**Background**

A systems integrator equips a brickworks where fresh, unfired bricks are still stacked on kiln cars by hand. It needs a gantry brick setting machine with its own grouping table. The machine takes a whole layer at once and sets it on the kiln car. The feed line, kiln track, fence and stairs are the integrator's.

**Goals**

- Take 380 bricks of 240 x 115 x 53 mm a pick, standing on edge. Thickness varies by 1.5 mm either way.
- Carry 2,200 kg a layer. This brick needs about half; the rest is reserve for heavier ware.
- Complete a cycle in 60 s, two shifts a day.
- Turn every second layer by a quarter, so that the stack ties together.
- Leave fire lanes through the stack in both directions, at least 50 mm wide and at most 1.15 m apart.
- Stack 13 layers.

**Constraints**

- The feed line delivers courses of twelve bricks, end to end, at 860 mm above the floor.
- Kiln cars are 3.1 m wide, with a deck 200 mm above the floor, and pass through the machine.
- Space: 10.8 m long, 5 m wide and 7.5 m high, including everything that moves. Mass: 17 t at most.
- Supply: 380 V three-phase, 15 kW; compressed air at 7 bar. Clay dust and damp are everywhere.
- A stop or power cut must drop neither bricks nor load. Fitters must be able to block the load mechanically at any layer.
- Fitters need a walkway that carries 1.5 kN at its outer edge.
- Volume is 20 machines a year, at a works cost of about EUR 100,000 each.
- The maker is a steel fabricator. Its laser takes sheets of 3 x 1.5 m, and it cannot machine a finished weldment.

## Design

**What one layer asks for**

Twelve bricks a course means at least 380 / 12 = 32 courses. The lane spacing calls for three blocks each way, so I take 33 courses: 396 places at 2,200 / 396 = 5.6 kg. I estimate 3.93 t for everything that rises, so the loaded lift is 6.13 t x 9.81 = 60.1 kN. With the car, about 8.5 t travels.

**Decisions**

1. **The gantry stands still and a car runs on it.** A travelling portal would need floor rails across the kiln track. Two 200 x 500 x 12 box girders span 8.1 m between the legs. Half the loaded car, 42 kN at mid-span, gives 85 kN m / 1.9 million mm³ = 45 MPa and about 4.6 mm of sag.

2. **Three rows of 33 clamp pairs hold the layer.**
   - Each pair takes four bricks end to end. Pairs stand 88 mm apart: 53 for the brick and 17 a side for opening, pad and plate, with 1 mm between neighbours.
   - The courses form three blocks 1,020 mm apart. The outer rows slide out by 60 mm to the same spacing, so a turned layer stands over the blocks below. Its end bricks overhang by (960 - 933) / 2 = 13.5 mm.

3. **Every brick gets its own spring finger.**
   - A rigid jaw would stop on the thickest brick and miss one 3 mm thinner. Each clamp plate is therefore a comb of 4 mm spring steel with four fingers and a rubber pad.
   - Each side moves 15 mm: 10 of opening and 5 of bending. I estimate 75 N or more on a thin brick. At a friction of 0.7, 5.6 kg needs 5.6 x 9.81 / (2 x 0.7) = 39 N.

4. **Twelve air cylinders close all 99 pairs.** One cylinder a pair would mean 99 of them, with hoses. Instead, two M20 rods carry all the plates on one side of a row. Two 125 mm cylinders at 6.5 bar push with 2 x 12,272 x 0.65 = 15.95 kN, against an estimated 15 kN with thick bricks. The cost aim decides this.

5. **One hydraulic cylinder lifts.**
   - A winch with a 150 mm drum radius needs 60.1 x 0.15 = 9 kN m, a reducer of about 180:1 and a load brake. I expect that to cost more.
   - A 100/56 cylinder hangs from the tower and pulls on 5,391 mm². It gives 75 kN at 140 bar and 124 mm/s at 40 l/min. An 80/45 cylinder would give only 48 kN.
   - A counterbalance valve holds the load. Down pressure is limited to 16 bar, or 12.6 kN, so that the cylinder cannot jack the car, 8.5 - 6.13 = 2.37 t or 23 kN, off its rails.

6. **Four pillars guide the load from above.** Guides that reach down to the floor would stand in the kiln car's way, so the head is guided by chromed 100 mm tubes on a 1,250 mm square. Bronze bushes sit 1,100 mm apart in height. Their 0.35 mm of play lets the clamp tips move about 1.2 mm either way at the bottom. Two racks and a cross shaft keep the frame level across the car's rails and drive the height encoder.

7. **Loose pieces are machined and then set.** A finished weldment cannot be bored here. The guide housings have room to be set to their pillars before bolting. The slewing ring sits between two 25 mm plates, faced loose and bolted on ground shims.

8. **A slewing ring turns the head.** Head and layer weigh about 4.65 t, with 4,650 x (3² + 3²) / 12 = 7,000 kg m². Reaching 15 degrees/s in 1 s takes 1.8 kN m. The 1.5 kW motor through 576:1 gives 10.1 x 576 x 0.8 = 4.65 kN m. For a quarter turn, slack lines through the ring suffice; no rotary joint is needed.

9. **One gearmotor drives both wheels of an axle.** Two separate drives could skew the car. The 2.2 kW motor gives 14.7 x 48 x 0.94 / 0.14 = 4.7 kN at the rail; a ramp of 0.35 m/s² needs 3 kN. Acetal shoes guide the car on the near rail only, so the gauge may vary.

10. **The grouping table is one stepping belt.** It is 2,940 mm wide, with its top at 860 mm. The roller journals bend at every turn, so their shoulders have a 10 mm radius. At an estimated 10.8 kN a strand the stress is 10,800 x 71 / 6,260 = 122 MPa.

11. **Service pins block the load.** Two lock bars have a hole every 115 mm, one a layer. If one 40 mm pin takes all 60.1 kN, its shear stress is 60,100 / (2 x 1,257) = 24 MPa.

**How the pieces are made**

At 20 machines a year no press tool or mould pays.

- Legs, beams, posts, rails and toe boards: S235 and S355 hollow section and bar, sawn and welded.
- Plates: laser cut, with tapped holes drilled in jigs. Table cheeks and covers are in two lengths, because 3.2 m exceeds the laser.
- Trays, guards and desk panels: laser cut and bent.
- Wheels, axles, hubs, housings, bushes and journals: turned. Pinions are also hobbed.
- Clamp plates: laser cut from tempered strip, bevelled at the tips.
- Shoes and saddles: acetal. Pads: extruded rubber profile, cut to length.
- Bought: gearmotors, cylinders, power unit, slewing ring, bearings, belt, energy chain and electrics.

**Lines**

Power, signals and air climb a leg, follow a girder and reach the car by energy chain. A hanging loop serves the lifting frame. Oil stays on the car, where the power unit rides.

**Assembly and service**

1. Anchor the legs; bolt in end beams and girders; add walkway and trays.
2. Build the car on stands, with its wheels, drive, guides and power unit.
3. Offer up the lifting frame, drop in the pillars, fit the cylinder and time the racks; then hoist the whole car onto its rails.
4. Thread plates and sleeves on their rods. Set each pack on its piston rods, up to 5 mm either way, and lock it.
5. Hang the rows in the head, bolt on the ring and lift the head into place.
6. Set table and desk; run the lines; prove lowering with cold oil and the stop circuit.

A worn clamp plate comes out when its two rods are drawn.

**Check against the brief**

- Bricks a pick: met, 396.
- Payload: lift met, 75 kN against 60.1. The table needs 2,200 x 9.81 x 0.27 x 0.077 = 450 N m of its rated 550; if the belt rubs with 0.33, nothing is left, and the table needs a larger gearmotor. To be tested.
- Thickness variation: grip estimated sufficient; to be tested.
- Cycle: about 50 s estimated for the bottom layer, the slowest; to be tested. Meanwhile the belt needs 2,920 / 94 = 31 s to group the next layer, plus 32 stops, whose length has to be settled with the feed line.
- Two shifts: journal life to be tested. The girders' butt welds at mid-span see up to 45 MPa at each pass; their fatigue life has to be worked out before release.
- Quarter turn: met, 90 degrees.
- Fire lanes: met, 60 mm clear both ways, 1.02 m apart.
- Thirteen layers: met. Bricks reach down to 135 mm; raised tips stand at 1,890 mm over a 1,695 mm stack.
- Feed: met, 860 mm and twelve bricks a course.
- Kiln car: met; 3.64 m is free between table guard and leg foot. The layer is 3.0 m wide.
- Space: met. Length 9.8 m; width 4.4 m while the head turns; height 6.74 m with the load raised.
- Mass: met, 15 t.
- Power: motor nameplates add up to 15.45 kW, but travel and turning need not work while the lift rises. The control has to lock both out then, which leaves 15.45 - 2.2 - 1.5 = 11.75 kW at the shafts. At an estimated efficiency of 85%, and with 0.4 kW for the 24 V supply, that draws 11.75 / 0.85 + 0.4 = 14.2 kW. Demand to be measured.
- Air: 6.5 bar is regulated from 7. The pressure switch is set to 6 bar, where a side has only 14.7 kN and thick bricks may keep it off its stop. Each of the side's 132 fingers then lacks (15,000 - 14,726) / 132 = 2 N of the estimated 75 on a thin brick, which needs 39, so the setting can stay. Whether the clamp cylinders still report shut is to be tested.
- Dust and damp: wipers and sealed bearings fitted; to be tested.
- Stop and power cut: the counterbalance valve holds the load and check valves hold the clamps' air. Holding time to be tested.
- Blocking: met, 15 heights.
- Walkway: the longest outrigger sees 1,500 x 368 / 8,460 = 65 MPa of its 235, so the load at the outer edge is met; decks to be load tested. Fitters need fall protection, and a railing of 800 mm would be 300 mm too low. It is 1,100 mm high, with a 100 mm toe board and the knee rail midway between the two, 475 mm clear of each. Pushed with 300 N a metre, a post that holds 1.13 m of handrail sees 339 x 1,091 / 2,100 = 176 MPa of its 355. A straight deck sheet that clears the girder joints would leave only 435 mm inside the toe board. The side decks therefore reach to 10 mm from the girder, which leaves 500 mm, and are notched round the joints and legs, whose tops lie level with them. The end decks leave 425 mm, beside the level 300 mm tops of the end beams. Fall protection on the open side between the girders is missed: it needs anchor points for harnesses on lanyards too short to go over the edge, because 3.2 m is too little height to arrest a fall. Where fitters have to reach, where the points clear the car, how long the lanyards may be and what pull the points must take have to be worked out; the model has no anchor points.
- Cost: not costed; the sum against EUR 100,000 is still to be done. Stock sections, twelve clamp cylinders and the single lift cylinder serve it.
- Maker's limits: met; the longest sheet, the table guard, takes 2,970 of the laser's 3,000 mm, and nothing is machined after welding except pin holes drilled in line.

Another weak spot is the kiln station, where the unturned head passes the table guard with only 33 mm to spare. The car's stopping error must be worked out against that gap, and the control must let the head down only on the station.

design.py (build123d, millimetres) builds the pieces and their assembly, and ends with product, the parts list, where each made piece names the folder of its shop programs. Part 1 of 6:

FILE: design.py
"""Gantry brick setter: a car on two girders lowers, turns and opens a head of 99 clamp pairs."""

import functools
import itertools
import math
from collections import defaultdict, namedtuple
from contextlib import contextmanager

from build123d import *


Tube = namedtuple("Tube", "w h wall")  # hollow section, outside corners of twice the wall
Pipe = namedtuple("Pipe", "d wall")
Flat = namedtuple("Flat", "w h t")
Fold = namedtuple("Fold", "legs angles base t width")  # outside lengths, bends between them, the leg that stays flat
Gear = namedtuple("Gear", "module teeth width")
Key = namedtuple("Key", "w h length shaft_depth hub_depth")  # DIN 6885 A
Insert = namedtuple("Insert", "bore side hub bolts hole flange hub_h height ring_l rim grub grub_end")
Motor = namedtuple("Motor", "d length flange shaft cowl")  # IEC frame
Case = namedtuple("Case", "bore key width high nose")  # hollow-shaft reducer
Ram = namedtuple("Ram", "bore stroke side body cap rod out thread thread_l flange holes hole spigot nose")  # air cylinder with the flange MF1 of ISO 15552

SIDES = (-1, 1)
CORNERS = list(itertools.product(SIDES, SIDES))
CLEAR = {5: 5.5, 8: 9, 10: 11, 12: 13.5, 16: 17.5, 18: 19, 20: 22, 24: 26}  # clearance holes
SETTING = {8: 11, 12: 16, 16: 20}  # holes that leave a piece room to be set
WASHER = {8: (24, 2), 12: (24, 2.5), 16: (30, 3), 20: (37, 3)}
SLIP = 0.04  # off a shaft that slides into its hub or bearing
LEAD = 1  # lead-in chamfer
BEND_RADIUS, END_CAP_T, LUG_H = 4, 3, 4  # the last: mounting lugs of bought units

# Legs, end beams and girders
DECK_Z = 3200
LEG_X, LEG_Y = 4275, 1250
LEG = Tube(450, 300, 12)  # wall
FOOT = Flat(650, 440, 25)
ANCHORS = (550, 350)  # for the foundation's M24 studs
ANCHOR_TAB = Flat(80, 80, 20)  # for M16 studs at the table and the desk
GUSSET = Flat(100, 200, 12)
GUSSET_PITCH = 230
CAP_T = 10
LEG_L = DECK_Z - FOOT.t - CAP_T
GIRDER = Tube(200, 500, 12)
END_BEAM = Tube(300, 500, 12)
PAD_T, END_PLATE_T = 25, 20
GIRDER_JOINT, GIRDER_BOLTS = (340, 620), (270, 260)  # plate; bolt pitches across and down
BEAM_JOINT, BEAM_BOLTS = (430, 840), (370, 360)
HAUNCH = Flat(330, 330, 12)
HAUNCH_PITCH = 238
GIRDER_HALF = LEG_X - LEG.w / 2 - PAD_T - END_PLATE_T  # two lengths, butt welded at mid-span
END_BEAM_HALF = LEG_Y - LEG.h / 2 - PAD_T - END_PLATE_T
RAIL = (60, 50)
RAIL_Z = DECK_Z + RAIL[1]
STOP = Flat(160, 240, 20)
CAM, CAM_Y = (20, 40, 300), 1180  # limit cams on the near girder, station cams on the far one

# Walkway and railing
WALK_X, WALK_Y, RAILING_Z, KNEE_Z = 4900, 1900, 4300, 3785
DECK_T, DECK_INNER_Y, DECK_NOTCH_Y, TOE_BOARD = 6, 1360, 1425, (5, 100)  # the notch clears the girder joints and legs
POST, WIDE_POST, HANDRAIL, KNEE_RAIL = Tube(30, 30, 2.5), Tube(70, 30, 2.5), Tube(40, 30, 2.5), Tube(20, 20, 2)
EDGE, OUTRIGGER, BRACKET_BACK, SIDE_BACK_L = Tube(40, 80, 3), Tube(40, 60, 3), (60, 6, 470), 270
BAY, WIDE_POST_X, END_POST_Y, END_OUTRIGGER_Y = 925, 4320, 750, 420
POST_X, POST_Y = WALK_X - HANDRAIL.w / 2, WALK_Y - HANDRAIL.w / 2
EDGE_X, EDGE_Y = POST_X - POST.h / 2, POST_Y - POST.h / 2  # outer faces of the edge beams
JOIST_Z = DECK_Z - DECK_T
POST_L = RAILING_Z - HANDRAIL.h - JOIST_Z + EDGE.h
SIDE_OUTRIGGER_L = EDGE_Y - EDGE.w - LEG_Y - GIRDER.w / 2 - BRACKET_BACK[1]
END_OUTRIGGER_L = EDGE_X - EDGE.w - LEG_X - END_BEAM.w / 2 - BRACKET_BACK[1]
SHORT_OUTRIGGER_L = EDGE_X - EDGE.w - LEG_X - LEG.w / 2 - BRACKET_BACK[1]
STRUT_DROP, SIDE_STRUT_DROP, STRUT_ANGLE = 380, 180, 38
STRUT_L, SIDE_STRUT_L = (drop / math.cos(math.radians(STRUT_ANGLE)) for drop in (STRUT_DROP, SIDE_STRUT_DROP))
TRAY = Fold((50, 250, 50), (90, 90), 1, 3, 2300)
TRAY_X, TRAY_Y, TRAY_Z = -3850, -970, (2830, 3150)
LEG_TRAY_X, LEG_TRAY_Z, TRAY_BRACKETS = -4060, 420, (0.15, 0.85)
CONDUIT, CONDUIT_PITCH, LOOP_X, LOOP_Z = 50, 60, -3690, 3750
CHAIN, CHAIN_PITCH, CHAIN_LINKS, CHAIN_TONGUE = Flat(228, 80, 24), 100, (1, 3), 45  # outside, and a side plate; links that stay straight at each end
CHAIN_Z = TRAY_Z[1] + TRAY.t

# Car; x is measured from the lift axis from here on
CAR_X, KILN_CAR_X, CAR_REACH = -1300, 2050, 2150
CAR_LIMITS = (-1880, KILN_CAR_X + 20)  # where the limit switches trip; the head turns clear of the legs between them
WHEEL_X, WHEEL_D, WHEEL_RIM, WHEEL_W, TREAD_W = 950, 280, 310, 96, 72
AXLE_Z = RAIL_Z + WHEEL_D / 2
AXLE_D, AXLE_L, COLLAR_D, COLLAR_L = 60, 493, 72, 15
AXLE_Y = LEG_Y + WHEEL_W / 2 - 2 - AXLE_L  # inner end; the outer one stays 2 inside the wheel
COLLAR_AT = LEG_Y - WHEEL_W / 2 - COLLAR_L - AXLE_Y
AXLE_KEY = Key(18, 11, 70, 7, 4.4)
AXLE_UNIT = Insert(60, 175, 136, 143, 19, 20, 48, 69, 65, 76, 10, 10)  # 33 kN on the outer one under a loaded car
THRUST_BAR = (20, 10, 170)  # takes the wheel's load off the bearing's bolts
END_WASHER = (80, 8)
END_THREAD = 36  # depth of M16 in shaft ends
HUB_D, HUB_L, HUB_FLANGE, HUB_FLANGE_T, HUB_BOLTS = 95, 90, 170, 18, 135
AXLE_KEYS = (HUB_L / 2, LEG_Y - AXLE_Y)
CENTRE_SHAFT_L = 400
CENTRE_KEYS = (HUB_L / 2, CENTRE_SHAFT_L / 2, CENTRE_SHAFT_L - HUB_L / 2)
TORQUE_TUBE, TUBE_FLANGE, TUBE_FLANGE_T = Pipe(89, 6), 190, 20
COUPLING_PINS, COUPLING_PIN, COUPLING_BUSH, COUPLING_GAP = 6, (16, 25), 28, 3  # pins in rubber bushes at both ends of each tube
TORQUE_TUBE_L = AXLE_Y - CENTRE_SHAFT_L / 2 - 2 * (TUBE_FLANGE_T + COUPLING_GAP)
CAR_BEAM, SIDE_BEAM, TOWER_POST = Tube(160, 200, 8), Tube(100, 200, 8), Tube(180, 180, 8)
CAR_LOW, CAR_TOP = AXLE_Z - CAR_BEAM.h / 2, AXLE_Z + CAR_BEAM.h / 2
PILLAR_XY = 625
CHEEK_T, CHEEK_FROM, CHEEK_TO = 20, 720, 1115
SIDE_BEAM_Y = AXLE_Y + COLLAR_AT - AXLE_UNIT.height - CHEEK_T - SIDE_BEAM.w / 2
SIDE_BEAM_L = 1700
CAR_BEAM_L = 2 * PILLAR_XY - TOWER_POST.w
CAR_STUB_L = SIDE_BEAM_Y - SIDE_BEAM.w / 2 - PILLAR_XY - TOWER_POST.w / 2
SWEEPER, SWEEPER_Y = Flat(360, 228, 25), 1145
RAIL_SHOE, RAIL_SHOE_Z, RAIL_SHOE_BOLTS, RAIL_PLAY = Flat(100, 95, 20), RAIL_Z + 40, 60, 0.3  # shoes follow the near rail, scrapers only wipe the far one
BUFFER = (100, 60)
STOP_X = CAR_REACH + CHEEK_TO + SWEEPER.t + BUFFER[1]
POST_PLATE = Flat(260, 260, 20)
TOWER_Z, TOWER_DECK = 4350, Flat(1480, 1480, 20)
TOWER_POST_L = TOWER_Z - TOWER_DECK.t - CAR_LOW
TRUNNION_BEAM_Y, TRUNNION_BEAM_L = 130, 2 * PILLAR_XY - CAR_BEAM.w
PUMP_ARM_Y, PUMP_ARM_L, PUMP_BOLTS = 400, 680, (120, 600)
PUMP_ARM_X = PILLAR_XY + CAR_BEAM.w / 2
TANK, TANK_X, TANK_LID = (600, 680, 400), PUMP_ARM_X + sum(PUMP_BOLTS) / 2, Flat(620, 890, 10)  # 160 l
TANK_PAD = Flat(60, 60, 20)
PUMP_MOTOR_AT, OIL_VALVE_AT = (-120, 120, 195), (200, 150)  # on the tank's lid
DRAIN_AT, DRAIN_ELBOW, DRAIN_Z, DRAIN_BORE = (-270, -280), (30, 30, 40), 35, 6  # the counterbalance valve's drain enters the lid away from the suction pipe
GEAR_PAD, GEAR_BOLTS = Flat(300, 180, 20), (256, 140)  # under the travel reducer's foot
LIMIT_X, LIMIT_BRACKET = 300, Flat(60, 180, 8)

# Motors and reducers
MOTOR_160M, MOTOR_100L = Motor(315, 400, 350, 42, 110), Motor(196, 235, 250, 28, 200)
MOTOR_90L, MOTOR_80 = Motor(176, 205, 200, 24, 175), Motor(156, 180, 160, 19, 160)
DRIVE_KEY, PINION_KEY = Key(12, 8, 80, 5, 3.3), Key(18, 11, 50, 7, 4.4)
TRAVEL_CASE, TABLE_CASE = Case(AXLE_D, AXLE_KEY, 200, 270, 210), Case(40, DRIVE_KEY, 130, 200, 150)
TORQUE_ARM, TORQUE_BOSS = (-60, -116), (45, 65)  # of the table's reducer
TRAVEL_RATIO, TURN_RATIO, TABLE_RATIO = 48, 96, 120
REDUCER_FLANGE, REDUCER_BOLTS, REDUCER_SPIGOT, REDUCER_H, REDUCER_SHAFT = 270, 240, 180, 200, 60

# Lift
LIFT_RANGE = (-725, 1000)
PILLAR, PILLAR_TOP = Pipe(100, 12.5), 5740  # bore
GUIDE_D, GUIDE_L, GUIDE_FLANGE, GUIDE_FLANGE_T, GUIDE_BOLTS = 150, 35, 230, 25, 200  # the barrel stands out on both sides of the flange
GUIDE_BORE, GUIDE_LIP, BUSH_L, WIPER_L = 120, 5, 80, 10
BUSH_PLAY, BUSH_PRESS, GUIDE_ROOM = 0.35, 0.09, 5  # each housing is set to its pillar within the room round it
GREASE_GROOVE, GREASE_HOLE, GREASE_ANGLE = (5, 2), 4, 45  # a groove outside and inside the bush, holes between them, the nipple between two bolts
GREASE_Z = GUIDE_LIP - GUIDE_L + BUSH_L / 2
LIFT_Z, LIFT_PLATE = 1630, Flat(1440, 1440, 20)
LIFT_TOP = LIFT_Z + LIFT_PLATE.t
LIFT_BEAM, LIFT_BEAM_L = Tube(100, 140, 5), 1060
SOCKET_D, SOCKET_L, SOCKET_PLAY, SOCKET_PIN, SOCKET_PIN_AT = 140, 95, 0.3, 16, 35
CROWN_Z, CROWN_T, CROWN_TUBE, CROWN_GAP = 5620, 12, Tube(40, 40, 3), 100
CROWN_COLLAR_Z = CROWN_Z - 50
CROWN_DIAGONAL = PILLAR_XY * math.sqrt(2) - CROWN_GAP  # from the middle
PILLAR_L = PILLAR_TOP - LIFT_TOP
PILLAR_HOLES = (SOCKET_PIN_AT, CROWN_COLLAR_Z + SOCKET_PIN_AT - LIFT_TOP)
OIL_BORE, OIL_ROD, OIL_TUBE, OIL_STROKE = 100, 56, 115, 1750
EYE_Z, EYE_D, EYE_W, PIN_D, PIN_HEAD = 1820, 80, 45, 40, (55, 8)
GLAND_Z, GLAND_L, PISTON_L, OIL_CAP = EYE_Z + LIFT_RANGE[1] + 100, 75, 80, 45  # the piston meets its cushion 23 before the clevis could meet the gland
BARREL_L = GLAND_L + OIL_STROKE + PISTON_L + OIL_CAP
OIL_PORTS, OIL_PORT_X = (GLAND_L + 15, BARREL_L - OIL_CAP - 15), 72
CLEVIS_T, CLEVIS_GAP = 25, EYE_W + 6
PIN_L = CLEVIS_GAP + 2 * CLEVIS_T + 0.5
TRUNNION, TRUNNION_D, TRUNNION_Y, TRUNNION_BOLTS = Flat(170, 100, 50), 50, 85, 120
TRUNNION_AT = 55
RACK_X, RACK_Y, RACK_SIDE = -480, 300, 40  # two racks keep the frame level
RACK_L = CROWN_Z - LIFT_TOP
RACK_PINION, RACK_HUB, BACKLASH = Gear(4, 30, 40), (64, 35), 0.08  # backlash in modules
RACK_PITCH, RACK_GAPS = math.pi * RACK_PINION.module, (-84, 62)  # gaps below and above the pinion
SYNC_D, SYNC_PIN, SYNC_STUB, PILLOW_Y = 40, 10, (12, 30), 220
PILLOW_H, PILLOW_FOOT, PILLOW_BOLTS = 49.2, Flat(184, 54, 18), 137  # UCP208
UCP208 = Insert(40, 100, 100, PILLOW_BOLTS, 17, 18, 36, 30.2, 49.2, 53, 8, 8)
SYNC_X = RACK_X + RACK_SIDE / 2 - RACK_PINION.module + RACK_PINION.module * RACK_PINION.teeth / 2
SYNC_Z, SYNC_HALF = TOWER_Z + PILLOW_H, RACK_Y + RACK_PINION.width / 2 + RACK_HUB[1]
SHOE, SHOE_BOLTS, SHOE_BOLT_X = (60, 70, 55), 44, -545
ENCODER_COUPLING, ENCODER_SHAFT_L = (30, 40), 20
ENCODER_Y = SYNC_HALF + SYNC_STUB[1] + 10 + ENCODER_SHAFT_L
HOSE_HOLE, DECK_HOLE = (400, 0), 60  # through the tower deck
LOCK_PLATE, LOCK_GAP, LOCK_SPACER, LOCK_X, LOCK_PARK = Flat(380, 230, 25), 26, 30, 165, 130  # two service locks, opposite each other about the lift's axis
LOCK_Y, LOCK_Z, LOCK_SLOT = PILLAR_XY - CAR_BEAM.w / 2 - LOCK_PLATE.t - LOCK_GAP / 2, CAR_TOP + 70, (240, 76)  # the slot is in the tower deck
LOCK_PIN_L, LAYER, LOCK_HOLES = LOCK_GAP + 2 * LOCK_PLATE.t + 0.5, 115, range(-8, 7)  # one hole a layer
LIFT_SWITCH_X, LIFT_SWITCH_Z, LIFT_BRACKET = 65, AXLE_Z + LOCK_PLATE.h + 30, Flat(190, 55, 8)  # two switches read the edges of the far lock bar
TRAVEL_LIFT, LOCK_NOTCH, LOCK_TIP = 300, (40, 60), 60  # the lift from which the car may travel and the head turn; the bar's notches and its taper
LOCK_BAR = Flat(180, LIFT_SWITCH_Z - LIFT_RANGE[0] - LIFT_TOP + 35, 20)  # its taper uncovers the switches at the foot of the stroke
RISER, RISER_X, RISER_Y = Fold((50, 200, 50), (90, 90), 1, 3, 1790), -1300, 340
LIFT_ARM_L = -RISER_X - RISER.t - PILLAR_XY - LIFT_BEAM.w / 2
HANGING_LOOP_Z = 2580

# Turn
RING, TURN_PINION = Gear(6, 144, 55), Gear(6, 24, 55)
RING_RACE, RING_BORE, RING_H, RING_OUTER_BOLTS, RING_INNER_BOLTS, RING_SCREWS = 710, 570, 80, 790, 630, 24
HEAD_Z, SEAT_D, SEAT_T, PILOT, PILOT_PLAY = 1500, 900, 25, 3, 0.1  # the ring's two plates are faced, all but their pilots, and bolted on shims
SHIM, RING_PAD, RING_PAD_BOLTS = Flat(110, 40, 3), Flat(170, 170, 20), (30, 75)  # the bolts stand so far from the two beams that hold the pad
SWIVEL_BOLTS, SWIVEL_ANGLES, ACCESS_HOLE = (820, 64), (30, 150, 210, 330), 34  # the circle of four pairs, and the pitch of a pair
RING_Z, SWIVEL_Z = HEAD_Z + SHIM.t + SEAT_T - PILOT, LIFT_Z - SHIM.t
PINION_ANGLE, PINION_R, PINION_Z = 240, RING.module * (RING.teeth + TURN_PINION.teeth) / 2, RING_Z + 3
DOG, DOG_Z, DOG_R, DOG_ANGLE, TURN = Flat(150, 85, 20), RING_Z + PILOT, 545, 45, 90
TURN_LUG, TURN_BUFFER, TURN_BUFFER_R, TURN_BUFFER_Z, TURN_SENSOR_R = Flat(90, 80, 25), (63, 50), 580, 1580, 500
PINION_GUARD = Fold((146, 188, 146), (90, 90), 1, 3, SWIVEL_Z - SEAT_T - PINION_Z)

# Head
HEAD_HALF, HEAD_BEAM, HEAD_INNER = 1300, Tube(80, 160, 6), 330
HEAD_LOW, HEAD_OUTER = HEAD_Z - HEAD_BEAM.h, HEAD_HALF - HEAD_BEAM.w / 2
HEAD_BEAM_L, HEAD_TIE_L = 2 * (HEAD_HALF - HEAD_BEAM.w), 2 * HEAD_INNER - HEAD_BEAM.w
FEED_Z, FEED_HOLE = 1440, 40
SERVICE, SERVICE_Z = Flat(640, HEAD_OUTER - HEAD_INNER - HEAD_BEAM.w, 8), HEAD_LOW + 15
SERVICE_Y, SERVICE_UNIT_Y, SERVICE_VALVE_Y = (HEAD_OUTER + HEAD_INNER) / 2, 680, 1110
BAR_X, BAR_Z, BAR_D, BAR_BUSH, LUG_T = 1100, 1285, 50, 55, 20
BUSH_FLANGE, BUSH_FLANGE_BOLTS, BAR_ROOM = Flat(130, 84, 20), 96, 8  # each is set to its bar within the room round it
BRICK, BRICK_L, ROW_BRICKS = 53, 240, 4  # a pair of plates takes four bricks, end to end and on edge
ROW_PITCH, SPREAD, HANGER_Y, SPREAD_Z = ROW_BRICKS * BRICK_L, 60, 160, 1420
SPREAD_RAM = Ram(63, SPREAD, 75, 181, 38, 20, 37, 16, 32, Flat(120, 75, 12), (100, 50), 9, 45, 27)
SPREAD_BRACKET = Flat(190, 136, 15)
FLOATING_JOINT, ROD_NUT_H = (42, 70, 40), 8  # diameter, body, stud; it keeps the bars' sag off the piston rod
BLOCK_PAIRS, PAIR_PITCH, OPENING = 11, 88, 10  # three blocks of pairs match the three spread rows, so a turned layer stands wholly on the one below; 396 bricks a pick
PAIR_X = [block * (ROW_PITCH + SPREAD) + (k - BLOCK_PAIRS // 2) * PAIR_PITCH for block in (-1, 0, 1) for k in range(BLOCK_PAIRS)]
BLOCK_STEP = PAIR_X[BLOCK_PAIRS] - PAIR_X[BLOCK_PAIRS - 1]
PLATE_Z, PLATE_H, PLATE_T = 890, 250, 4
FINGER, JAW, FINGER_ROUND = (25, 165), (200, 75), 15  # each brick has a spring finger of its own, with a jaw at its end
TIP_LAND, TIP_ANGLE = 1.5, 15
PAD, PAD_UP, PAD_CREST = Flat((ROW_BRICKS - 1) * BRICK_L + JAW[0], 65, 3), 10, (35, 45)  # a rubber profile, tapered below and above its crest
PLATE_BACK = BRICK / 2 + OPENING + PAD.t + PLATE_T  # from the middle of its pair
SLEEVE, ROD_D, ROD_L, ROD_Z, ROD_Y = Pipe(30, 4.5), 20, 3000, 1105, (280, -235)  # a side's plates are clamped between sleeves on two rods, on unpainted seats
ROD_HEAD, ROD_IN = (36, 60), 24  # across flats, length; how far the rod is screwed in
PISTON_NUT_H, PACK_SETTING = 10, 5  # each pack is set either way on its piston rods until its pairs have their gap, and locked
CLAMP_RAM = Ram(125, 15, 135, 96, 25, 25, 36, 20, 36, Flat(224, 140, 20), (180, 90), 16, 60, 0)  # both sides close to their stops, which centres the row; the fingers give the last 5
ROW_BEAM, ROW_BEAM_Y, ROW_TOP = Tube(50, 160, 4), 440, 1250
ROW_INSIDE = 2 * ROW_BEAM_Y - ROW_BEAM.w
ROW_END, ROW_VALVE_Z = Flat(2 * ROW_BEAM_Y + ROW_BEAM.w, 230, 15), 1205
ROW_TIE, ROW_TIE_TOP = Tube(100, 60, 4), 1220
ROW_HALF = PAIR_X[-1] + PLATE_BACK + ROD_HEAD[1] + PISTON_NUT_H + PACK_SETTING + CLAMP_RAM.out - CLAMP_RAM.flange.t - ROW_END.t
SADDLE, SADDLE_Y, SADDLE_BOLTS, SADDLE_PLAY = Flat(170, 50, 30), (ROD_Y[0] - ROD_Y[1]) / 2, 140, 0.3
SADDLE_BAR, SADDLE_X = (30, 40), PAIR_X[1::10]
SADDLE_TOP = ROD_Z + SLEEVE.d / 2 + SADDLE_PLAY

# Grouping table
BASE, BASE_X, BASE_Y = Tube(120, 120, 4), 840, 1490
TABLE_GIRDER, TABLE_GIRDER_L, TABLE_Z = Tube(120, 220, 5), 3600, 650
TABLE_LEG_L = TABLE_Z - TABLE_GIRDER.h - BASE.h
TABLE_END, TABLE_END_Y = Tube(100, 200, 4), 1740
BELT_Z, BELT_T, BELT_W, BELT_GUIDE, BELT_PLAY = 860, 4, 2940, (10, 6), 3  # the guides stay under the belt's top
ROLLER, LAGGING_D, CROWN, ROLLER_X, ROLLER_HALF, PLUG_L = Pipe(140, 10), 150, 2, 1510, 1480, 30
ROLLER_Z = BELT_Z - BELT_T - LAGGING_D / 2
JOURNAL_D, JOURNAL_L, DRIVE_JOURNAL_L, TABLE_DRIVE_Y = 40, 105, 240, 1645
JOURNAL_FILLET = 10  # in the shoulder, which the belt's pull bends to and fro at every turn
UCF208 = Insert(40, 130, 100, 102, 16, 16, 36, 51.2, 49.2, 52, 8, 8)
DECK_HALF, DECK_FOOT, DECK_KNEE, DECK_TOP, DECK_Y, TABLE_CHEEK_T = ROLLER_X + 100, ROLLER_X + 30, 770, 870, 1495, 15  # the deck runs on past the layer's end courses
CHEEK_FACE = DECK_Y + TABLE_CHEEK_T
TAKE_UP, TAKE_UP_BACK, TAKE_UP_SLOT, TAKE_UP_TRAVEL = Flat(310, 140, 20), 70, 15, 20  # the tail roller moves so far either way
TAKE_UP_BOLTS, JACK_BLOCK, JACK_GAP, JACK_UP = [(x, y) for x in (110, 190) for y in (-40, 40)], Flat(60, 26, 15), 22, 12
TORQUE_POST = (50, 30, TABLE_DRIVE_Y - TORQUE_BOSS[1] - CHEEK_FACE)
COVER_POST, COVER_POSTS = (20, 82), [(40, 110), (525, 40), (1050, 180), (1450, 40)]  # each half of the cover
GUARD_OUT, GUARD_LIP, GUARD_LOW, GUARD_BACK = 96, 33, 694, -60  # from the roller's axis, but the third is a height; each guard's edges stay within 5 of the belt, and its top is the dead plate for the bricks
GUARD_LUG_T, GUARD_BOLTS, GUARD_BOLT_Z = 10, (5, -125), 678
GUARD_ANGLE = math.degrees(math.atan2(DECK_HALF - DECK_FOOT, DECK_KNEE - TABLE_Z))
GUARD_FOOT = GUARD_OUT - (DECK_KNEE - GUARD_LOW) * math.tan(math.radians(GUARD_ANGLE))
GUARD = Fold((GUARD_OUT - GUARD_LIP, BELT_Z - DECK_KNEE, (DECK_KNEE - GUARD_LOW) / math.cos(math.radians(GUARD_ANGLE)), GUARD_FOOT - GUARD_BACK),
             (90, GUARD_ANGLE, 90 - GUARD_ANGLE), 1, 3, 2 * (DECK_Y - GUARD_LUG_T))
BED, BED_TUBE, BED_TUBES, BED_PITCH = Flat(2 * PAIR_X[-1], BELT_W / 3, 3), Tube(80, 140, 4), 6, 540
BED_Z = BELT_Z - BELT_T - 0.5 - BED.t
EYE_X, EYE_UP, EYE_BRACKET = PAIR_X[-1] - BRICK / 2, 45, Flat(40, 70, 8)
MAIN_TANK, MAIN_TANK_AT = (270, 820), (-580, -900)
HEAD_TANK = (150, 460)

# Control desk, in the gantry's x
DESK_FRONT, DESK_BACK, DESK_W, DESK_T = -4480, -3950, 980, 3
DESK_WAIST, DESK_LIP, DESK_BROW, DESK_SLOPE = 700, 90, 110, 240
DESK_H = DESK_WAIST + DESK_LIP + DESK_BROW + DESK_SLOPE
DESK_INSIDE, DESK_D = DESK_W - 2 * DESK_T, DESK_BACK - DESK_FRONT
HOOD = Fold((DESK_LIP * math.sqrt(2) - 1, DESK_BROW, DESK_SLOPE * math.sqrt(2), DESK_D + DESK_LIP - DESK_SLOPE), (45, 45, 45), 2, DESK_T, DESK_INSIDE)
DOOR, DOOR_BOLTS, DESK_FRONT_T = Flat(860, 580, DESK_T), (410, 540), 6
DESK_TRAY = Fold((DESK_H - DESK_T, DESK_D - DESK_FRONT_T), (90,), 0, DESK_T, DESK_INSIDE)
PANEL, PANEL_DOWN, PANEL_BAR = Flat(520, 900, 6), 780, (30, 12)  # mounting plate
GLAND_X, GLAND_UP, GLAND_PLATE = LEG_TRAY_X + TRAY.t + CONDUIT / 2 + 1, 170, Flat(200, 260, LUG_H)
VENT, VENT_HOLE, VENT_BOLTS, VENTS = Flat(170, 170, LUG_H), 125, 150, ((180, 400), (330, 900))  # filter fan and outlet filter in the far side
# Units on the mounting plate (across, down from the desk's top) and on the slope (across, up the slope)
WALL_UNITS = {"inverter": [(-320, 660), (-190, 660), (-60, 660)], "supply": [(70, 660)], "contactor": [(180, 660)], "controller": [(-210, 940)],
              "relay": [(-20, 940), (40, 940)], "terminals": [(0, 820)]}
SLOPE_UNITS = {"screen": [(-180, 170)], "buttons": [(120, 170)], "stop": [(290, 170)], "isolator": [(410, 170)]}
UNIT_SIZES = {"inverter": (100, 180, 150), "supply": (65, 130, 160), "contactor": (60, 130, 110), "isolator": (80, 110, 90), "controller": (260, 100, 85),
              "relay": (45, 100, 115), "terminals": (720, 50, 60), "screen": (280, 200, 40), "buttons": (170, 70, 50), "stop": (68, 68, 55)}
UNIT_LUG, REAR_GLAND = 10, (30, 15)  # from a unit's end to its screw; the gland that passes the hood
REAR_GLANDS = {"screen": (0,), "buttons": (0,), "stop": (0,), "isolator": (-22, 22)}  # the mains has its own way into the isolator

# Small electrics and air parts
BOX, BOX_BOLTS, BOX_PLATE = (300, 200, 160), 330, Flat(370, 200, 10)
TRUNK, CABLE, MOTOR_LEAD, WIRE, EARTH_WIRE, SWITCH_LEAD, TOWER_CONDUIT = 22, 16, 12, 8, 6, 4, 30  # diameters
SUCTION_HOSE, OIL_HOSE, PRESSURE_HOSE, PILOT_HOSE, DRAIN_HOSE, AIR_HOSE, AIR_TUBE = 42, 30, 26, 14, 14, 12, 10
RISER_LEADS, RISER_PITCH = (CABLE, WIRE, WIRE, WIRE, CABLE, WIRE, CABLE), 25  # side by side, down the riser and along its arm
CABLE_CLAMP, CLAMP_SEAT, CLAMP_BOLTS, CLAMP_X = Flat(230, 25, 20), Flat(230, 30, 10), 200, (-1150, -780)
ARM_LANE_Z = LIFT_TOP + LIFT_BEAM.h + CLAMP_SEAT.t
BIG_GLAND, SMALL_GLAND, SMALL_PITCH, SMALL_ROWS = (58, 40, 110), (30, 25), 50, (45, 115)
CAR_BOX_X, DROP_BOX_X, DROP_BOX_Z, LIFT_BOX_Z = -650, -PILLAR_XY - CAR_BEAM.w / 2, 3620, 3290
DROP_PLATE, CHAIN_SEAT, CHAIN_SEAT_L, CHAIN_SEAT_X = Flat(BOX_PLATE.w, 330, BOX_PLATE.t), Tube(50, 70, 3), 300, -1070
STOP_STATION, STOP_BOLTS, STOP_PLATE = (80, 80, 60), 110, Flat(140, 70, 10)
VALVE, VALVE_BOLTS, CYLINDER_SWITCH, SWITCH_ASIDE = (150, 60, 70), 180, (8, 8, 32), 16
SENSOR_D, SENSOR_L, SENSOR_GAP = 18, 70, 4
EARTH_BOSS, EARTH_LUG = Flat(30, 30, 12), Flat(27, 12.5, 2)

S235, S355, C45, CRMO, SHAFTING = "mild steel S235", "structural steel S355", "steel C45", "alloy steel 42CrMo4", "hardened shaft steel"
GREY, PALE, RED, DARK, BLACK, BLUE = "#a4a8aa paint", "#d2d0cb paint", "#b8281e paint", "#2b3138 paint", "black paint", "#26384e paint"

X, Y, Z = Vector(1, 0, 0), Vector(0, 1, 0), Vector(0, 0, 1)
ON_BASE = (Align.CENTER, Align.CENTER, Align.MIN)
STANDING, HANGING = (Align.CENTER, Align.MIN), (Align.CENTER, Align.MAX)
PIECES = {}


def listed(**entry):
    """Enters the piece that a make_ function builds in the parts list."""
    def enter(make):
        cached, folder = functools.cache(make), make.__name__.removeprefix("make_")
        cached.piece = folder.replace("_", " ").capitalize()
        PIECES[cached.piece] = entry if "bought" in entry else {"folder": folder, **entry}
        return cached
    return enter


def made(material, finish, **more):
    return listed(material=material, finish=finish, **more)


def bought(name, finish, kg, material="steel", **more):
    return listed(bought=name, finish=finish, grams=round(kg * 1000), material=material, **more)


def standard(name):
    return listed(bought=name)


def thread(male, d, pitch, start, end):
    return {"male": male, "d": d, "pitch": pitch, "from": list(start), "to": list(end)}


def polar(r, degrees):
    return r * math.cos(math.radians(degrees)), r * math.sin(math.radians(degrees))


def circle_of(d, count, first=0):
    return [polar(d / 2, first + k * 360 / count) for k in range(count)]


def grid_of(dx, dy):
    return [(sx * dx / 2, sy * dy / 2) for sx, sy in CORNERS]


# ---------------------------------------------------------------- Stock shapes

def hollow(section, length):
    with BuildPart() as tube:
        with BuildSketch():
            RectangleRounded(section.w, section.h, 2 * section.wall)
            RectangleRounded(section.w - 2 * section.wall, section.h - 2 * section.wall, section.wall, mode=Mode.SUBTRACT)
        extrude(amount=length)
    return tube.part


def sleeve(outside, bore, length, lead=0):
    with BuildPart() as tube:
        Cylinder(outside / 2, length, align=ON_BASE)
        Hole(bore / 2)
        if lead:
            chamfer(tube.edges().filter_by(GeomType.CIRCLE), lead)
    return tube.part


def pipe(section, length):
    return sleeve(section.d, section.d - 2 * section.wall, length)


def bar(w, h, length):
    with BuildPart() as flat:
        Box(w, h, length, align=ON_BASE)
    return flat.part


def plate(size, *bores, align=Align.CENTER, corner=0):
    """A rectangle with holes; each of bores is a diameter and its places."""
    with BuildPart() as sheet:
        with BuildSketch() as outline:
            Rectangle(size.w, size.h, align=align)
            if corner:
                fillet(outline.vertices(), corner)
            for d, points in bores:
                with Locations(*points):
                    Circle(d / 2, mode=Mode.SUBTRACT)
        extrude(amount=size.t)
    return sheet.part


def shaped(points, t, *bores):
    """A plate of any straight-sided outline, counter-clockwise, with holes."""
    with BuildPart() as sheet:
        with BuildSketch():
            Polygon(*points, align=None)
            for d, places in bores:
                with Locations(*places):
                    Circle(d / 2, mode=Mode.SUBTRACT)
        extrude(amount=t)
    return sheet.part


def end_cap(section, t=END_CAP_T):
    """Shuts a hollow section, with half its wall left for the weld."""
    return plate(Flat(section.w - section.wall, section.h - section.wall, t), corner=1.5 * section.wall)


def disc(d, t, *bores):
    with BuildPart() as sheet:
        with BuildSketch():
            Circle(d / 2)
            for bore, points in bores:
                with Locations(*points):
                    Circle(bore / 2, mode=Mode.SUBTRACT)
        extrude(amount=t)
    return sheet.part


def folded(fold, *bores):
    """Sheet bent up along lines parallel to y. The outside of its base leg lies on z = 0 and starts at x = 0."""
    headings = [sum(fold.angles[:k]) - sum(fold.angles[:fold.base]) for k in range(len(fold.legs))]
    outer = list(itertools.accumulate((Vector(*polar(leg, h)) for leg, h in zip(fold.legs, headings)), initial=Vector(0, 0)))
    outer = [p - outer[fold.base] for p in outer]
    corners = zip([headings[0], *headings], [0, *fold.angles, 0])
    inner = [p + Vector(*polar(fold.t / math.cos(math.radians(a / 2)), h + 90 + a / 2)) for p, (h, a) in zip(outer, corners)]
    with BuildPart() as sheet:
        with BuildSketch(Plane.XZ):
            with BuildLine():
                FilletPolyline(*outer, radius=BEND_RADIUS + fold.t)
                FilletPolyline(*inner, radius=BEND_RADIUS)
                Line(outer[0], inner[0])
                Line(outer[-1], inner[-1])
            make_face()
        extrude(amount=fold.width / 2, both=True)
        for d, points in bores:
            with Locations(*points):
                Cylinder(d / 2, fold.t, align=ON_BASE, mode=Mode.SUBTRACT)
    return sheet.part


def turned(outline):
    """A body of revolution about z from its (diameter, z) outline."""
    with BuildPart() as body:
        with BuildSketch(Plane.XZ):
            Polygon(*[(d / 2, z) for d, z in outline], align=None)
        revolve(axis=Axis.Z)
    return body.part


def stepped(*steps, start=0):
    """The outline of a shaft from its (diameter, length) steps, with a lead-in on every outer corner."""
    outline, z = [], start
    for before, (d, length), after in zip([0, *(d for d, _ in steps)], steps, [*(d for d, _ in steps[1:]), 0]):
        outline += [(d - 2 * LEAD, z), (d, z + LEAD)] if before < d else [(d, z)]
        z += length
        outline += [(d, z - LEAD), (d - 2 * LEAD, z)] if after < d else [(d, z)]
    return outline


def solid(outline):
    return turned([(0, outline[0][1]), *outline, (0, outline[-1][1])])


def bore_of(d, low, high):
    return [(d + 2 * LEAD, low), (d, low + LEAD), (d, high - LEAD), (d + 2 * LEAD, high)]


def bored(outline, d):
    return turned([*outline, *reversed(bore_of(d, outline[0][1], outline[-1][1]))])


def key_seat(key, shaft, z):
    """The room of a key in its shaft, on the +x side."""
    with BuildPart() as seat:
        with BuildSketch(Plane((shaft / 2 - key.shaft_depth, 0, z), Z, X)):
            SlotOverall(key.length, key.w)
        extrude(amount=key.h)
    return seat.part


def keyway(key, bore):
    with BuildPart() as way:
        Box(bore / 2 + key.hub_depth, key.w, 600, align=(Align.MIN, Align.CENTER, Align.CENTER))
    return way.part


TAP_DRILL = {5: 4.2, 8: 6.8, 10: 8.5, 12: 10.2, 14: 12, 16: 14, 20: 17.5}
TAP_RUN_OUT = 6


def tapped(d, depth, origin, inward):
    """A blind tapped hole with the drill's run-out under it."""
    with BuildPart() as hole:
        with Locations(Plane(origin, z_dir=inward)):
            Cylinder(d / 2, depth, align=ON_BASE)
            Cylinder(TAP_DRILL[d] / 2, depth + TAP_RUN_OUT, align=ON_BASE)
    return hole.part


def teeth(gear, points=6):
    """Involute teeth of 20 degrees, one of them on +x, with the root that a hob's rounded tip leaves."""
    m, pitch, pressure = gear.module, gear.module * gear.teeth / 2, math.radians(20)
    base, root, tip, nose = pitch * math.cos(pressure), pitch - 1.25 * m, pitch + m, 0.27 * m
    involute = lambda r: math.tan(a := math.acos(base / r)) - a
    half = lambda r: math.degrees((math.pi / 2 - BACKLASH) * m / (2 * pitch) + involute(pitch) - involute(r))
    deep = 1.25 * m - nose
    aside = (math.pi / 2 + BACKLASH) * m / 2 - deep * math.tan(pressure) - nose / math.cos(pressure)

    def fillet_at(slant):
        along, out = deep * math.tan(slant) + nose * math.sin(slant), pitch - deep - nose * math.cos(slant)
        return math.hypot(along, out), math.degrees(math.pi / gear.teeth - math.atan2(along, out) + (deep * math.tan(slant) - aside) / pitch)

    foot = [fillet_at((math.pi / 2 - pressure) * k / (points - 1)) for k in range(points)]
    flank = [(r := foot[-1][0] + (tip - foot[-1][0]) * (k / (points - 1)) ** 1.5, half(r)) for k in range(1, points)]
    with BuildSketch() as tooth:
        with BuildLine():
            for side in SIDES:
                Spline(*[polar(r, side * a) for r, a in foot + flank])
            ThreePointArc(*[polar(tip, side * half(tip)) for side in (-1, 0, 1)])
            Polyline(*[polar(r, side * foot[0][1]) for r, side in ((root, -1), (root - 1, -1), (root - 1, 1), (root, 1))])
        make_face()
    with BuildSketch() as wheel:
        Circle(root + 0.02)
        with PolarLocations(0, gear.teeth):
            add(tooth.sketch)
    return wheel.sketch


def joint_holes(size, pitch):
    return [(side * pitch[0] / 2, -size[1] / 2 + row * pitch[1]) for side in SIDES for row in (-1, 0, 1)]


def unit_holes(kind):
    """The two screws of a unit in the desk, about its middle; wide units have them at the sides."""
    w, h, _ = UNIT_SIZES[kind]
    return [(side * (w / 2 + UNIT_LUG), 0) if w > h else (0, side * (h / 2 + UNIT_LUG)) for side in SIDES]


def panel_holes(units):
    return [(along - v, across + u) for kind, places in units.items() for across, along in places for u, v in unit_holes(kind)]


# ---------------------------------------------------------------- Gantry

@made(S235, GREY)
def make_leg():
    return hollow(LEG, LEG_L)


@made(S235, GREY)
def make_foot():
    return plate(FOOT, (CLEAR[24], grid_of(*ANCHORS)), (60, [(0, 0)]), corner=20)  # the middle hole vents the leg


@made(S235, GREY)
def make_gusset():
    return shaped([(0, 0), (GUSSET.w, 0), (GUSSET.w, 15), (12, GUSSET.h), (0, GUSSET.h)], GUSSET.t)


@made(S235, GREY)
def make_anchor_tab():
    return plate(ANCHOR_TAB, (SETTING[16], [(0, ANCHOR_TAB.h - 30)]), align=STANDING)


@made(S235, GREY)
def make_earth_boss():
    return plate(EARTH_BOSS, (8, [(0, 0)]))


@made(S235, GREY)
def make_leg_cap():
    return end_cap(LEG, CAP_T)


@made(S235, GREY)
def make_girder_pad():
    return plate(Flat(*GIRDER_JOINT, PAD_T), (20, joint_holes(GIRDER_JOINT, GIRDER_BOLTS)), align=HANGING)


@made(S235, GREY)
def make_beam_pad():
    return plate(Flat(*BEAM_JOINT, PAD_T), (20, joint_holes(BEAM_JOINT, BEAM_BOLTS)), align=HANGING)


@made(S235, GREY)
def make_girder_plate():
    return plate(Flat(*GIRDER_JOINT, END_PLATE_T), (CLEAR[20], joint_holes(GIRDER_JOINT, GIRDER_BOLTS)), (30, [(0, -GIRDER.h / 2)]), align=HANGING)


@made(S235, GREY)
def make_beam_plate():
    return plate(Flat(*BEAM_JOINT, END_PLATE_T), (CLEAR[20], joint_holes(BEAM_JOINT, BEAM_BOLTS)), (30, [(0, -END_BEAM.h / 2)]), align=HANGING)


@made(S235, GREY)
def make_girder():
    return hollow(GIRDER, GIRDER_HALF)


@made(S235, GREY)
def make_end_beam():
    return hollow(END_BEAM, 2 * END_BEAM_HALF)


@made(S235, GREY)
def make_haunch():
    w, h, toe = HAUNCH.w, HAUNCH.h, 15
    with BuildPart() as haunch:
        with BuildSketch():
            with BuildLine():
                Polyline((w, -toe), (w, 0), (0, 0), (0, -h), (toe, -h))
                RadiusArc((toe, -h), (w, -toe), 420)
            make_face()
        extrude(amount=HAUNCH.t)
    return haunch.part


@made(S355, GREY)
def make_rail():
    return bar(*RAIL, STOP_X)


@made(S235, GREY)
def make_end_stop():
    return plate(STOP, align=STANDING)


@made(S235, GREY)
def make_limit_cam():
    return bar(*CAM)


@made(S235, GREY)
def make_bracket_back():
    return bar(*BRACKET_BACK)


@made(S235, GREY)
def make_side_back():
    return bar(*BRACKET_BACK[:2], SIDE_BACK_L)


@made(S235, GREY)
def make_side_outrigger():
    return hollow(OUTRIGGER, SIDE_OUTRIGGER_L)


@made(S235, GREY)
def make_end_outrigger():
    return hollow(OUTRIGGER, END_OUTRIGGER_L)


@made(S235, GREY)
def make_short_outrigger():
    return hollow(OUTRIGGER, SHORT_OUTRIGGER_L)


def mitred(length):
    with BuildPart() as strut:
        with Locations((0, 0, -POST.w)):
            add(hollow(POST, length + 2 * POST.w))
        split(bisect_by=Plane((0, 0, 0), z_dir=Z.rotate(Axis.Y, 90 - STRUT_ANGLE)))  # against the wall
        split(bisect_by=Plane((0, 0, length), z_dir=Z.rotate(Axis.Y, -STRUT_ANGLE)), keep=Keep.BOTTOM)  # under the outrigger
    return strut.part


@made(S355, GREY)
def make_strut():
    return mitred(STRUT_L)


@made(S355, GREY)
def make_side_strut():
    return mitred(SIDE_STRUT_L)


@made(S235, GREY)
def make_side_edge():
    return hollow(EDGE, POST_X + POST.w / 2)


@made(S235, GREY)
def make_end_edge():
    return hollow(EDGE, 2 * (EDGE_Y - EDGE.w))


@made(S235, GREY)
def make_long_deck():
    return plate(Flat(3 * BAY, EDGE_Y - DECK_INNER_Y, DECK_T))


@made(S235, GREY)
def make_short_deck():
    start, joint = 3 * BAY, GIRDER_HALF - 10
    return shaped([(start, DECK_INNER_Y), (joint, DECK_INNER_Y), (joint, DECK_NOTCH_Y), (EDGE_X, DECK_NOTCH_Y), (EDGE_X, EDGE_Y), (start, EDGE_Y)], DECK_T)


@made(S235, GREY)
def make_end_deck():
    at_leg, at_beam, notch = LEG_X + LEG.w / 2 + 10 - EDGE_X, LEG_X + END_BEAM.w / 2 + 10 - EDGE_X, END_BEAM_HALF - 20
    half = [(0, DECK_NOTCH_Y), (at_leg, DECK_NOTCH_Y), (at_leg, notch), (at_beam, notch)]
    return shaped([*half, *[(x, -y) for x, y in reversed(half)]], DECK_T)


@made(S235, RED)
def make_side_toe_board():
    return bar(*TOE_BOARD, POST_X + POST.w / 2)


@made(S235, RED)
def make_end_toe_board():
    return bar(*TOE_BOARD, 2 * (EDGE_Y - TOE_BOARD[0]))


@made(S355, RED)
def make_post():
    return hollow(POST, POST_L)


@made(S235, RED)
def make_wide_post():
    return hollow(WIDE_POST, POST_L)


@made(S235, RED)
def make_side_handrail():
    return hollow(HANDRAIL, WALK_X)


@made(S235, RED)
def make_end_handrail():
    return hollow(HANDRAIL, 2 * (WALK_Y - HANDRAIL.w))


@made(S235, RED)
def make_side_knee_rail():
    return hollow(KNEE_RAIL, POST_X + POST.w / 2)


@made(S235, RED)
def make_end_knee_rail():
    return hollow(KNEE_RAIL, 2 * (EDGE_Y - KNEE_RAIL.w))


@made(S235, GREY)
def make_cable_tray():
    return folded(TRAY)


@made(S235, GREY, folder="riser")
def make_leg_tray():
    return make_riser()


# ---------------------------------------------------------------- Car and tower

@made(S235, GREY)
def make_tower_post():
    return hollow(TOWER_POST, TOWER_POST_L)


@made(S235, GREY)
def make_post_plate():
    return plate(POST_PLATE, (GUIDE_D + GUIDE_ROOM, [(0, 0)]), (12, circle_of(GUIDE_BOLTS, 4)), corner=20)


@made(S235, GREY)
def make_car_beam():
    return hollow(CAR_BEAM, CAR_BEAM_L)


@made(S235, GREY)
def make_car_stub():
    return hollow(CAR_BEAM, CAR_STUB_L)


@made(S235, GREY)
def make_side_beam():
    return hollow(SIDE_BEAM, SIDE_BEAM_L)


@made(S235, GREY)
def make_trunnion_beam():
    return hollow(SIDE_BEAM, TRUNNION_BEAM_L)


@made(S235, GREY)
def make_pump_arm():
    return hollow(SIDE_BEAM, PUMP_ARM_L)


@made(S235, GREY)
def make_tank_pad():
    return plate(TANK_PAD, (12, [(0, 0)]))


@made(S235, GREY)
def make_pump_arm_cap():
    return end_cap(SIDE_BEAM)


@made(S235, GREY)
def make_wheel_cheek():
    back, front, half = CHEEK_FROM - WHEEL_X, CHEEK_TO - WHEEL_X, CAR_BEAM.h / 2
    return shaped([(back, -half), (front, -half), (front, half), (back, half)], CHEEK_T, (COLLAR_D, [(0, 0)]), (16, grid_of(AXLE_UNIT.bolts, AXLE_UNIT.bolts)))


@made(S235, GREY)
def make_thrust_bar():
    return bar(*THRUST_BAR)


@made(S355, GREY)
def make_sweeper():
    rail = LEG_Y - SWEEPER_Y
    return plate(SWEEPER, (16, [(rail, AXLE_Z - CAR_TOP)]), (8, [(rail + side * RAIL_SHOE_BOLTS / 2, RAIL_SHOE_Z - CAR_TOP) for side in SIDES]), align=HANGING)


def rail_wiper(slot):
    with BuildPart() as shoe:
        with BuildSketch():
            with Locations((0, 20)):
                Rectangle(RAIL_SHOE.w, RAIL_SHOE.h, align=HANGING)
            with Locations((0, RAIL_Z - RAIL_SHOE_Z + RAIL_PLAY)):
                Rectangle(slot, RAIL_SHOE.h, align=HANGING, mode=Mode.SUBTRACT)
            with GridLocations(RAIL_SHOE_BOLTS, 0, 2, 1):
                Circle(SETTING[8] / 2, mode=Mode.SUBTRACT)
        extrude(amount=RAIL_SHOE.t)
    return shoe.part


@made("acetal (POM)", "black plastic")
def make_rail_shoe():
    return rail_wiper(RAIL[0] + 2 * RAIL_PLAY)


@made("acetal (POM)", "black plastic")
def make_rail_scraper():
    return rail_wiper(TREAD_W)


TRUNNION_HOLES = [(x, sy * (TRUNNION_Y + TRUNNION.t / 2)) for x in (-TRUNNION_BOLTS / 2, TRUNNION_BOLTS / 2) for sy in SIDES]
PILLOW_HOLES = [(SYNC_X + x, y) for x, y in grid_of(PILLOW_BOLTS, 2 * PILLOW_Y)]
SHOE_HOLES = [(SHOE_BOLT_X, sy * RACK_Y + side * SHOE_BOLTS / 2) for sy, side in CORNERS]
ENCODER_HOLES = [(SYNC_X + side * 45, ENCODER_Y + 25) for side in SIDES]
PILLARS = grid_of(2 * PILLAR_XY, 2 * PILLAR_XY)

GUIDE_HOLES = [(x + u, y + v) for x, y in PILLARS for u, v in circle_of(GUIDE_BOLTS, 4)]


@made(S235, GREY)
def make_tower_deck():
    with BuildPart() as deck:
        with BuildSketch():
            RectangleRounded(TOWER_DECK.w, TOWER_DECK.h, 60)
            for d, points in ((GUIDE_D + GUIDE_ROOM, PILLARS), (156, [(0, 0)]), (DECK_HOLE, [HOSE_HOLE]), (12, GUIDE_HOLES),
                              (16, TRUNNION_HOLES), (14, PILLOW_HOLES), (8, SHOE_HOLES + ENCODER_HOLES)):
                with Locations(*points):
                    Circle(d / 2, mode=Mode.SUBTRACT)
            with Locations(*[(SYNC_X - 10, sy * RACK_Y) for sy in SIDES]):
                RectangleRounded(200, RACK_SIDE + 16, 8, mode=Mode.SUBTRACT)  # rack and pinion
            with PolarLocations(0, 2), Locations((LOCK_X, -LOCK_Y)):
                RectangleRounded(*LOCK_SLOT, 8, mode=Mode.SUBTRACT)
        extrude(amount=TOWER_DECK.t)
    return deck.part


@made(S235, GREY)
def make_gear_pad():
    return plate(GEAR_PAD, (16, grid_of(*GEAR_BOLTS)), corner=10)


@made(S235, GREY)
def make_limit_bracket():
    return plate(LIMIT_BRACKET, (CLEAR[SENSOR_D], [(0, SIDE_BEAM_Y - CAM_Y)]), align=HANGING)


@made(S235, GREY)
def make_lock_plate():
    return plate(LOCK_PLATE, (PIN_D, [(x, LOCK_Z - AXLE_Z) for x in (0, LOCK_PARK)]), align=STANDING)  # the service pin locks in one hole and parks in the other


@made(S235, GREY)
def make_lock_spacer():
    return bar(LOCK_SPACER, LOCK_GAP, LOCK_PLATE.h)


@made(S235, GREY)
def make_lift_switch_bracket():
    return plate(LIFT_BRACKET, (CLEAR[SENSOR_D], [(side * LIFT_SWITCH_X, LIFT_SWITCH_Z - AXLE_Z - LOCK_PLATE.h) for side in SIDES]), align=STANDING)


@made(S235, GREY)
def make_box_plate():
    return plate(BOX_PLATE, (8, [(side * BOX_BOLTS / 2, 0) for side in SIDES]), corner=10)


@made(S235, GREY)
def make_drop_plate():
    return plate(DROP_PLATE, (8, [(side * BOX_BOLTS / 2, -BOX_PLATE.h / 2) for side in SIDES]), align=HANGING, corner=10)


@made(S235, GREY)
def make_stop_plate():
    return plate(STOP_PLATE, (8, [(side * STOP_BOLTS / 2, 0) for side in SIDES]), corner=5)


@made(S235, GREY)
def make_chain_seat():
    return hollow(CHAIN_SEAT, CHAIN_SEAT_L)


WHEEL = stepped((WHEEL_RIM, WHEEL_W))


@made(CRMO, RED)
def make_wheel():
    with BuildPart() as wheel:
        add(bored(WHEEL, AXLE_D))
        with Locations((0, 0, (WHEEL_W - TREAD_W) / 2)):
            add(sleeve(WHEEL_RIM + 2, WHEEL_D, TREAD_W), mode=Mode.SUBTRACT)  # tread between the flanges
        add(keyway(AXLE_KEY, AXLE_D), mode=Mode.SUBTRACT)
    return wheel.part


def axle_outline(seat):
    return stepped((seat, COLLAR_AT), (COLLAR_D, COLLAR_L), (seat, AXLE_L - COLLAR_AT - COLLAR_L))


@made(C45, "steel")
def make_axle():
    with BuildPart() as axle:
        add(solid(axle_outline(AXLE_D - SLIP)))
        add([key_seat(AXLE_KEY, AXLE_D, z) for z in AXLE_KEYS], mode=Mode.SUBTRACT)
        add(tapped(16, END_THREAD, (0, 0, AXLE_L), -Z), mode=Mode.SUBTRACT)
    return axle.part


CENTRE_SHAFT = stepped((AXLE_D - SLIP, CENTRE_SHAFT_L))


@made(C45, "steel")
def make_centre_shaft():
    with BuildPart() as shaft:
        add(solid(CENTRE_SHAFT))
        add([key_seat(AXLE_KEY, AXLE_D, z) for z in CENTRE_KEYS], mode=Mode.SUBTRACT)
    return shaft.part


HUB = stepped((HUB_FLANGE, HUB_FLANGE_T), (HUB_D, HUB_L - HUB_FLANGE_T))


@made(C45, "blackened steel")
def make_coupling_hub():
    with BuildPart() as hub:
        add(bored(HUB, AXLE_D))
        add(keyway(AXLE_KEY, AXLE_D), mode=Mode.SUBTRACT)
        with Locations(*circle_of(HUB_BOLTS, COUPLING_PINS)):
            Hole(12 / 2)
        with Locations(Plane((0, HUB_D / 2, HUB_L / 2), z_dir=Y)):
            Hole(10 / 2, HUB_D / 2)  # set screw
    return hub.part


@made(S235, GREY)
def make_torque_tube():
    return pipe(TORQUE_TUBE, TORQUE_TUBE_L)


@made(S235, GREY)
def make_tube_flange():
    return disc(TUBE_FLANGE, TUBE_FLANGE_T, (AXLE_D + 4, [(0, 0)]), (COUPLING_BUSH, circle_of(HUB_BOLTS, COUPLING_PINS)))


@made(S235, "zinc steel")
def make_end_washer():
    return disc(*END_WASHER, (CLEAR[16], [(0, 0)]))


GUIDE_TOP = GUIDE_FLANGE_T + GUIDE_L
GUIDE = stepped((GUIDE_D, GUIDE_L), (GUIDE_FLANGE, GUIDE_FLANGE_T), (GUIDE_D, GUIDE_L), start=-GUIDE_L)
GUIDE_INSIDE = [(GUIDE_BORE + 2 * LEAD, GUIDE_TOP), (GUIDE_BORE, GUIDE_TOP - LEAD), (GUIDE_BORE, GUIDE_LIP - GUIDE_L),
                (PILLAR.d + 6, GUIDE_LIP - GUIDE_L), (PILLAR.d + 6, -GUIDE_L)]
NIPPLE_SEAT, NIPPLE_THREAD = Plane((*polar(GUIDE_FLANGE / 2, GREASE_ANGLE), GREASE_Z), Z, polar(1, GREASE_ANGLE)), (8, 1, 10)  # M8 x 1, 10 deep


@made(S355, GREY)
def make_guide_housing():
    with BuildPart() as housing:
        add(turned(GUIDE + GUIDE_INSIDE))
        with Locations(*circle_of(GUIDE_BOLTS, 4)):
            Hole(SETTING[12] / 2)
        with Locations(NIPPLE_SEAT):
            Hole(NIPPLE_THREAD[0] / 2, NIPPLE_THREAD[2])
            Hole((NIPPLE_THREAD[0] - NIPPLE_THREAD[1]) / 2, GUIDE_FLANGE / 2)  # grease way
    return housing.part


BUSH = stepped((GUIDE_BORE + BUSH_PRESS, BUSH_L))


@made("phosphor bronze", "bronze")
def make_guide_bush():
    width, depth = GREASE_GROOVE
    with BuildPart() as bush:
        add(bored(BUSH, PILLAR.d + BUSH_PLAY))  # the play is in the bush: the pillar is chromed stock
        with Locations((0, 0, (BUSH_L - width) / 2)):
            add([sleeve(GUIDE_BORE + 2, GUIDE_BORE - 2 * depth, width), sleeve(PILLAR.d + 2 * depth, PILLAR.d - 2, width)], mode=Mode.SUBTRACT)
        with Locations(*[Plane((0, 0, BUSH_L / 2), z_dir=way) for way in (X, Y)]):
            Hole(GREASE_HOLE / 2)
    return bush.part


@made(S355, GREY)
def make_trunnion_block():
    with BuildPart() as block:
        add(plate(TRUNNION, (TRUNNION_D, [(0, TRUNNION_AT)]), align=STANDING))
        with Locations(*[Plane((side * TRUNNION_BOLTS / 2, 0, TRUNNION.t / 2), z_dir=Y) for side in SIDES]):
            Hole(CLEAR[16] / 2)
    return block.part


@made("acetal (POM)", "white plastic")
def make_rack_shoe():
    with BuildPart() as shoe:
        Box(*SHOE, align=(Align.MAX, Align.CENTER, Align.MIN))
        with Locations(*[(SHOE_BOLT_X - RACK_X + RACK_SIDE / 2 + SADDLE_PLAY, side * SHOE_BOLTS / 2) for side in SIDES]):
            Hole(SETTING[8] / 2)
    return shoe.part


SYNC_SHAFT = stepped((SYNC_D - SLIP, 2 * SYNC_HALF), SYNC_STUB)
SYNC_PINS = (RACK_HUB[1] / 2, 2 * SYNC_HALF - RACK_HUB[1] / 2)


@made(C45, "steel")
def make_sync_shaft():
    with BuildPart() as shaft:
        add(solid(SYNC_SHAFT))
        with Locations(*[Plane((0, 0, z), z_dir=Y) for z in SYNC_PINS]):
            Hole(SYNC_PIN / 2)
    return shaft.part


RACK_PINION_HUB = [(RACK_HUB[0], RACK_PINION.width), *stepped(RACK_HUB, start=RACK_PINION.width)[2:]]


@made(CRMO, "blackened steel")
def make_rack_pinion():
    with BuildPart() as pinion:
        extrude(teeth(RACK_PINION), amount=RACK_PINION.width)
        add(solid(RACK_PINION_HUB))
        add(solid(bore_of(SYNC_D, 0, RACK_PINION.width + RACK_HUB[1])), mode=Mode.SUBTRACT)
        with Locations(Plane((0, 0, RACK_PINION.width + RACK_HUB[1] / 2), z_dir=Y)):
            Hole(SYNC_PIN / 2)
    return pinion.part


# ---------------------------------------------------------------- Lifting frame

PINION_AT = polar(PINION_R, PINION_ANGLE)
REDUCER_HOLES = [(PINION_AT[0] + x, PINION_AT[1] + y) for x, y in circle_of(REDUCER_BOLTS, 4, 45)]
TURN_SENSORS = [polar(TURN_SENSOR_R, DOG_ANGLE + a) for a in (0, TURN)]
REDUCER_ROOM = REDUCER_FLANGE + 6
SHIM_HOLES = [(side * SWIVEL_BOLTS[1] / 2, 0) for side in SIDES]
SWIVEL_HOLES = [tuple(Vector(SWIVEL_BOLTS[0] / 2, y).rotate(Axis.Z, angle))[:2] for angle in SWIVEL_ANGLES for y, _ in SHIM_HOLES]
ACCESS_HOLES = circle_of(RING_OUTER_BOLTS, 4, 360 / RING_SCREWS)  # a quarter turn of the head brings every outer screw under one of them


@made(S235, GREY)
def make_lift_plate():
    return plate(LIFT_PLATE, (RING_INNER_BOLTS + 50, [(0, 0)]), (CLEAR[20], SWIVEL_HOLES), (ACCESS_HOLE, ACCESS_HOLES), (SETTING[16], [(RACK_X, sy * RACK_Y) for sy in SIDES]),
                 (REDUCER_ROOM, [PINION_AT]), (CLEAR[SENSOR_D], TURN_SENSORS), (40, PILLARS), corner=95)


SWIVEL_SEAT = (RING_RACE + 10, RING_BORE - PILOT_PLAY)
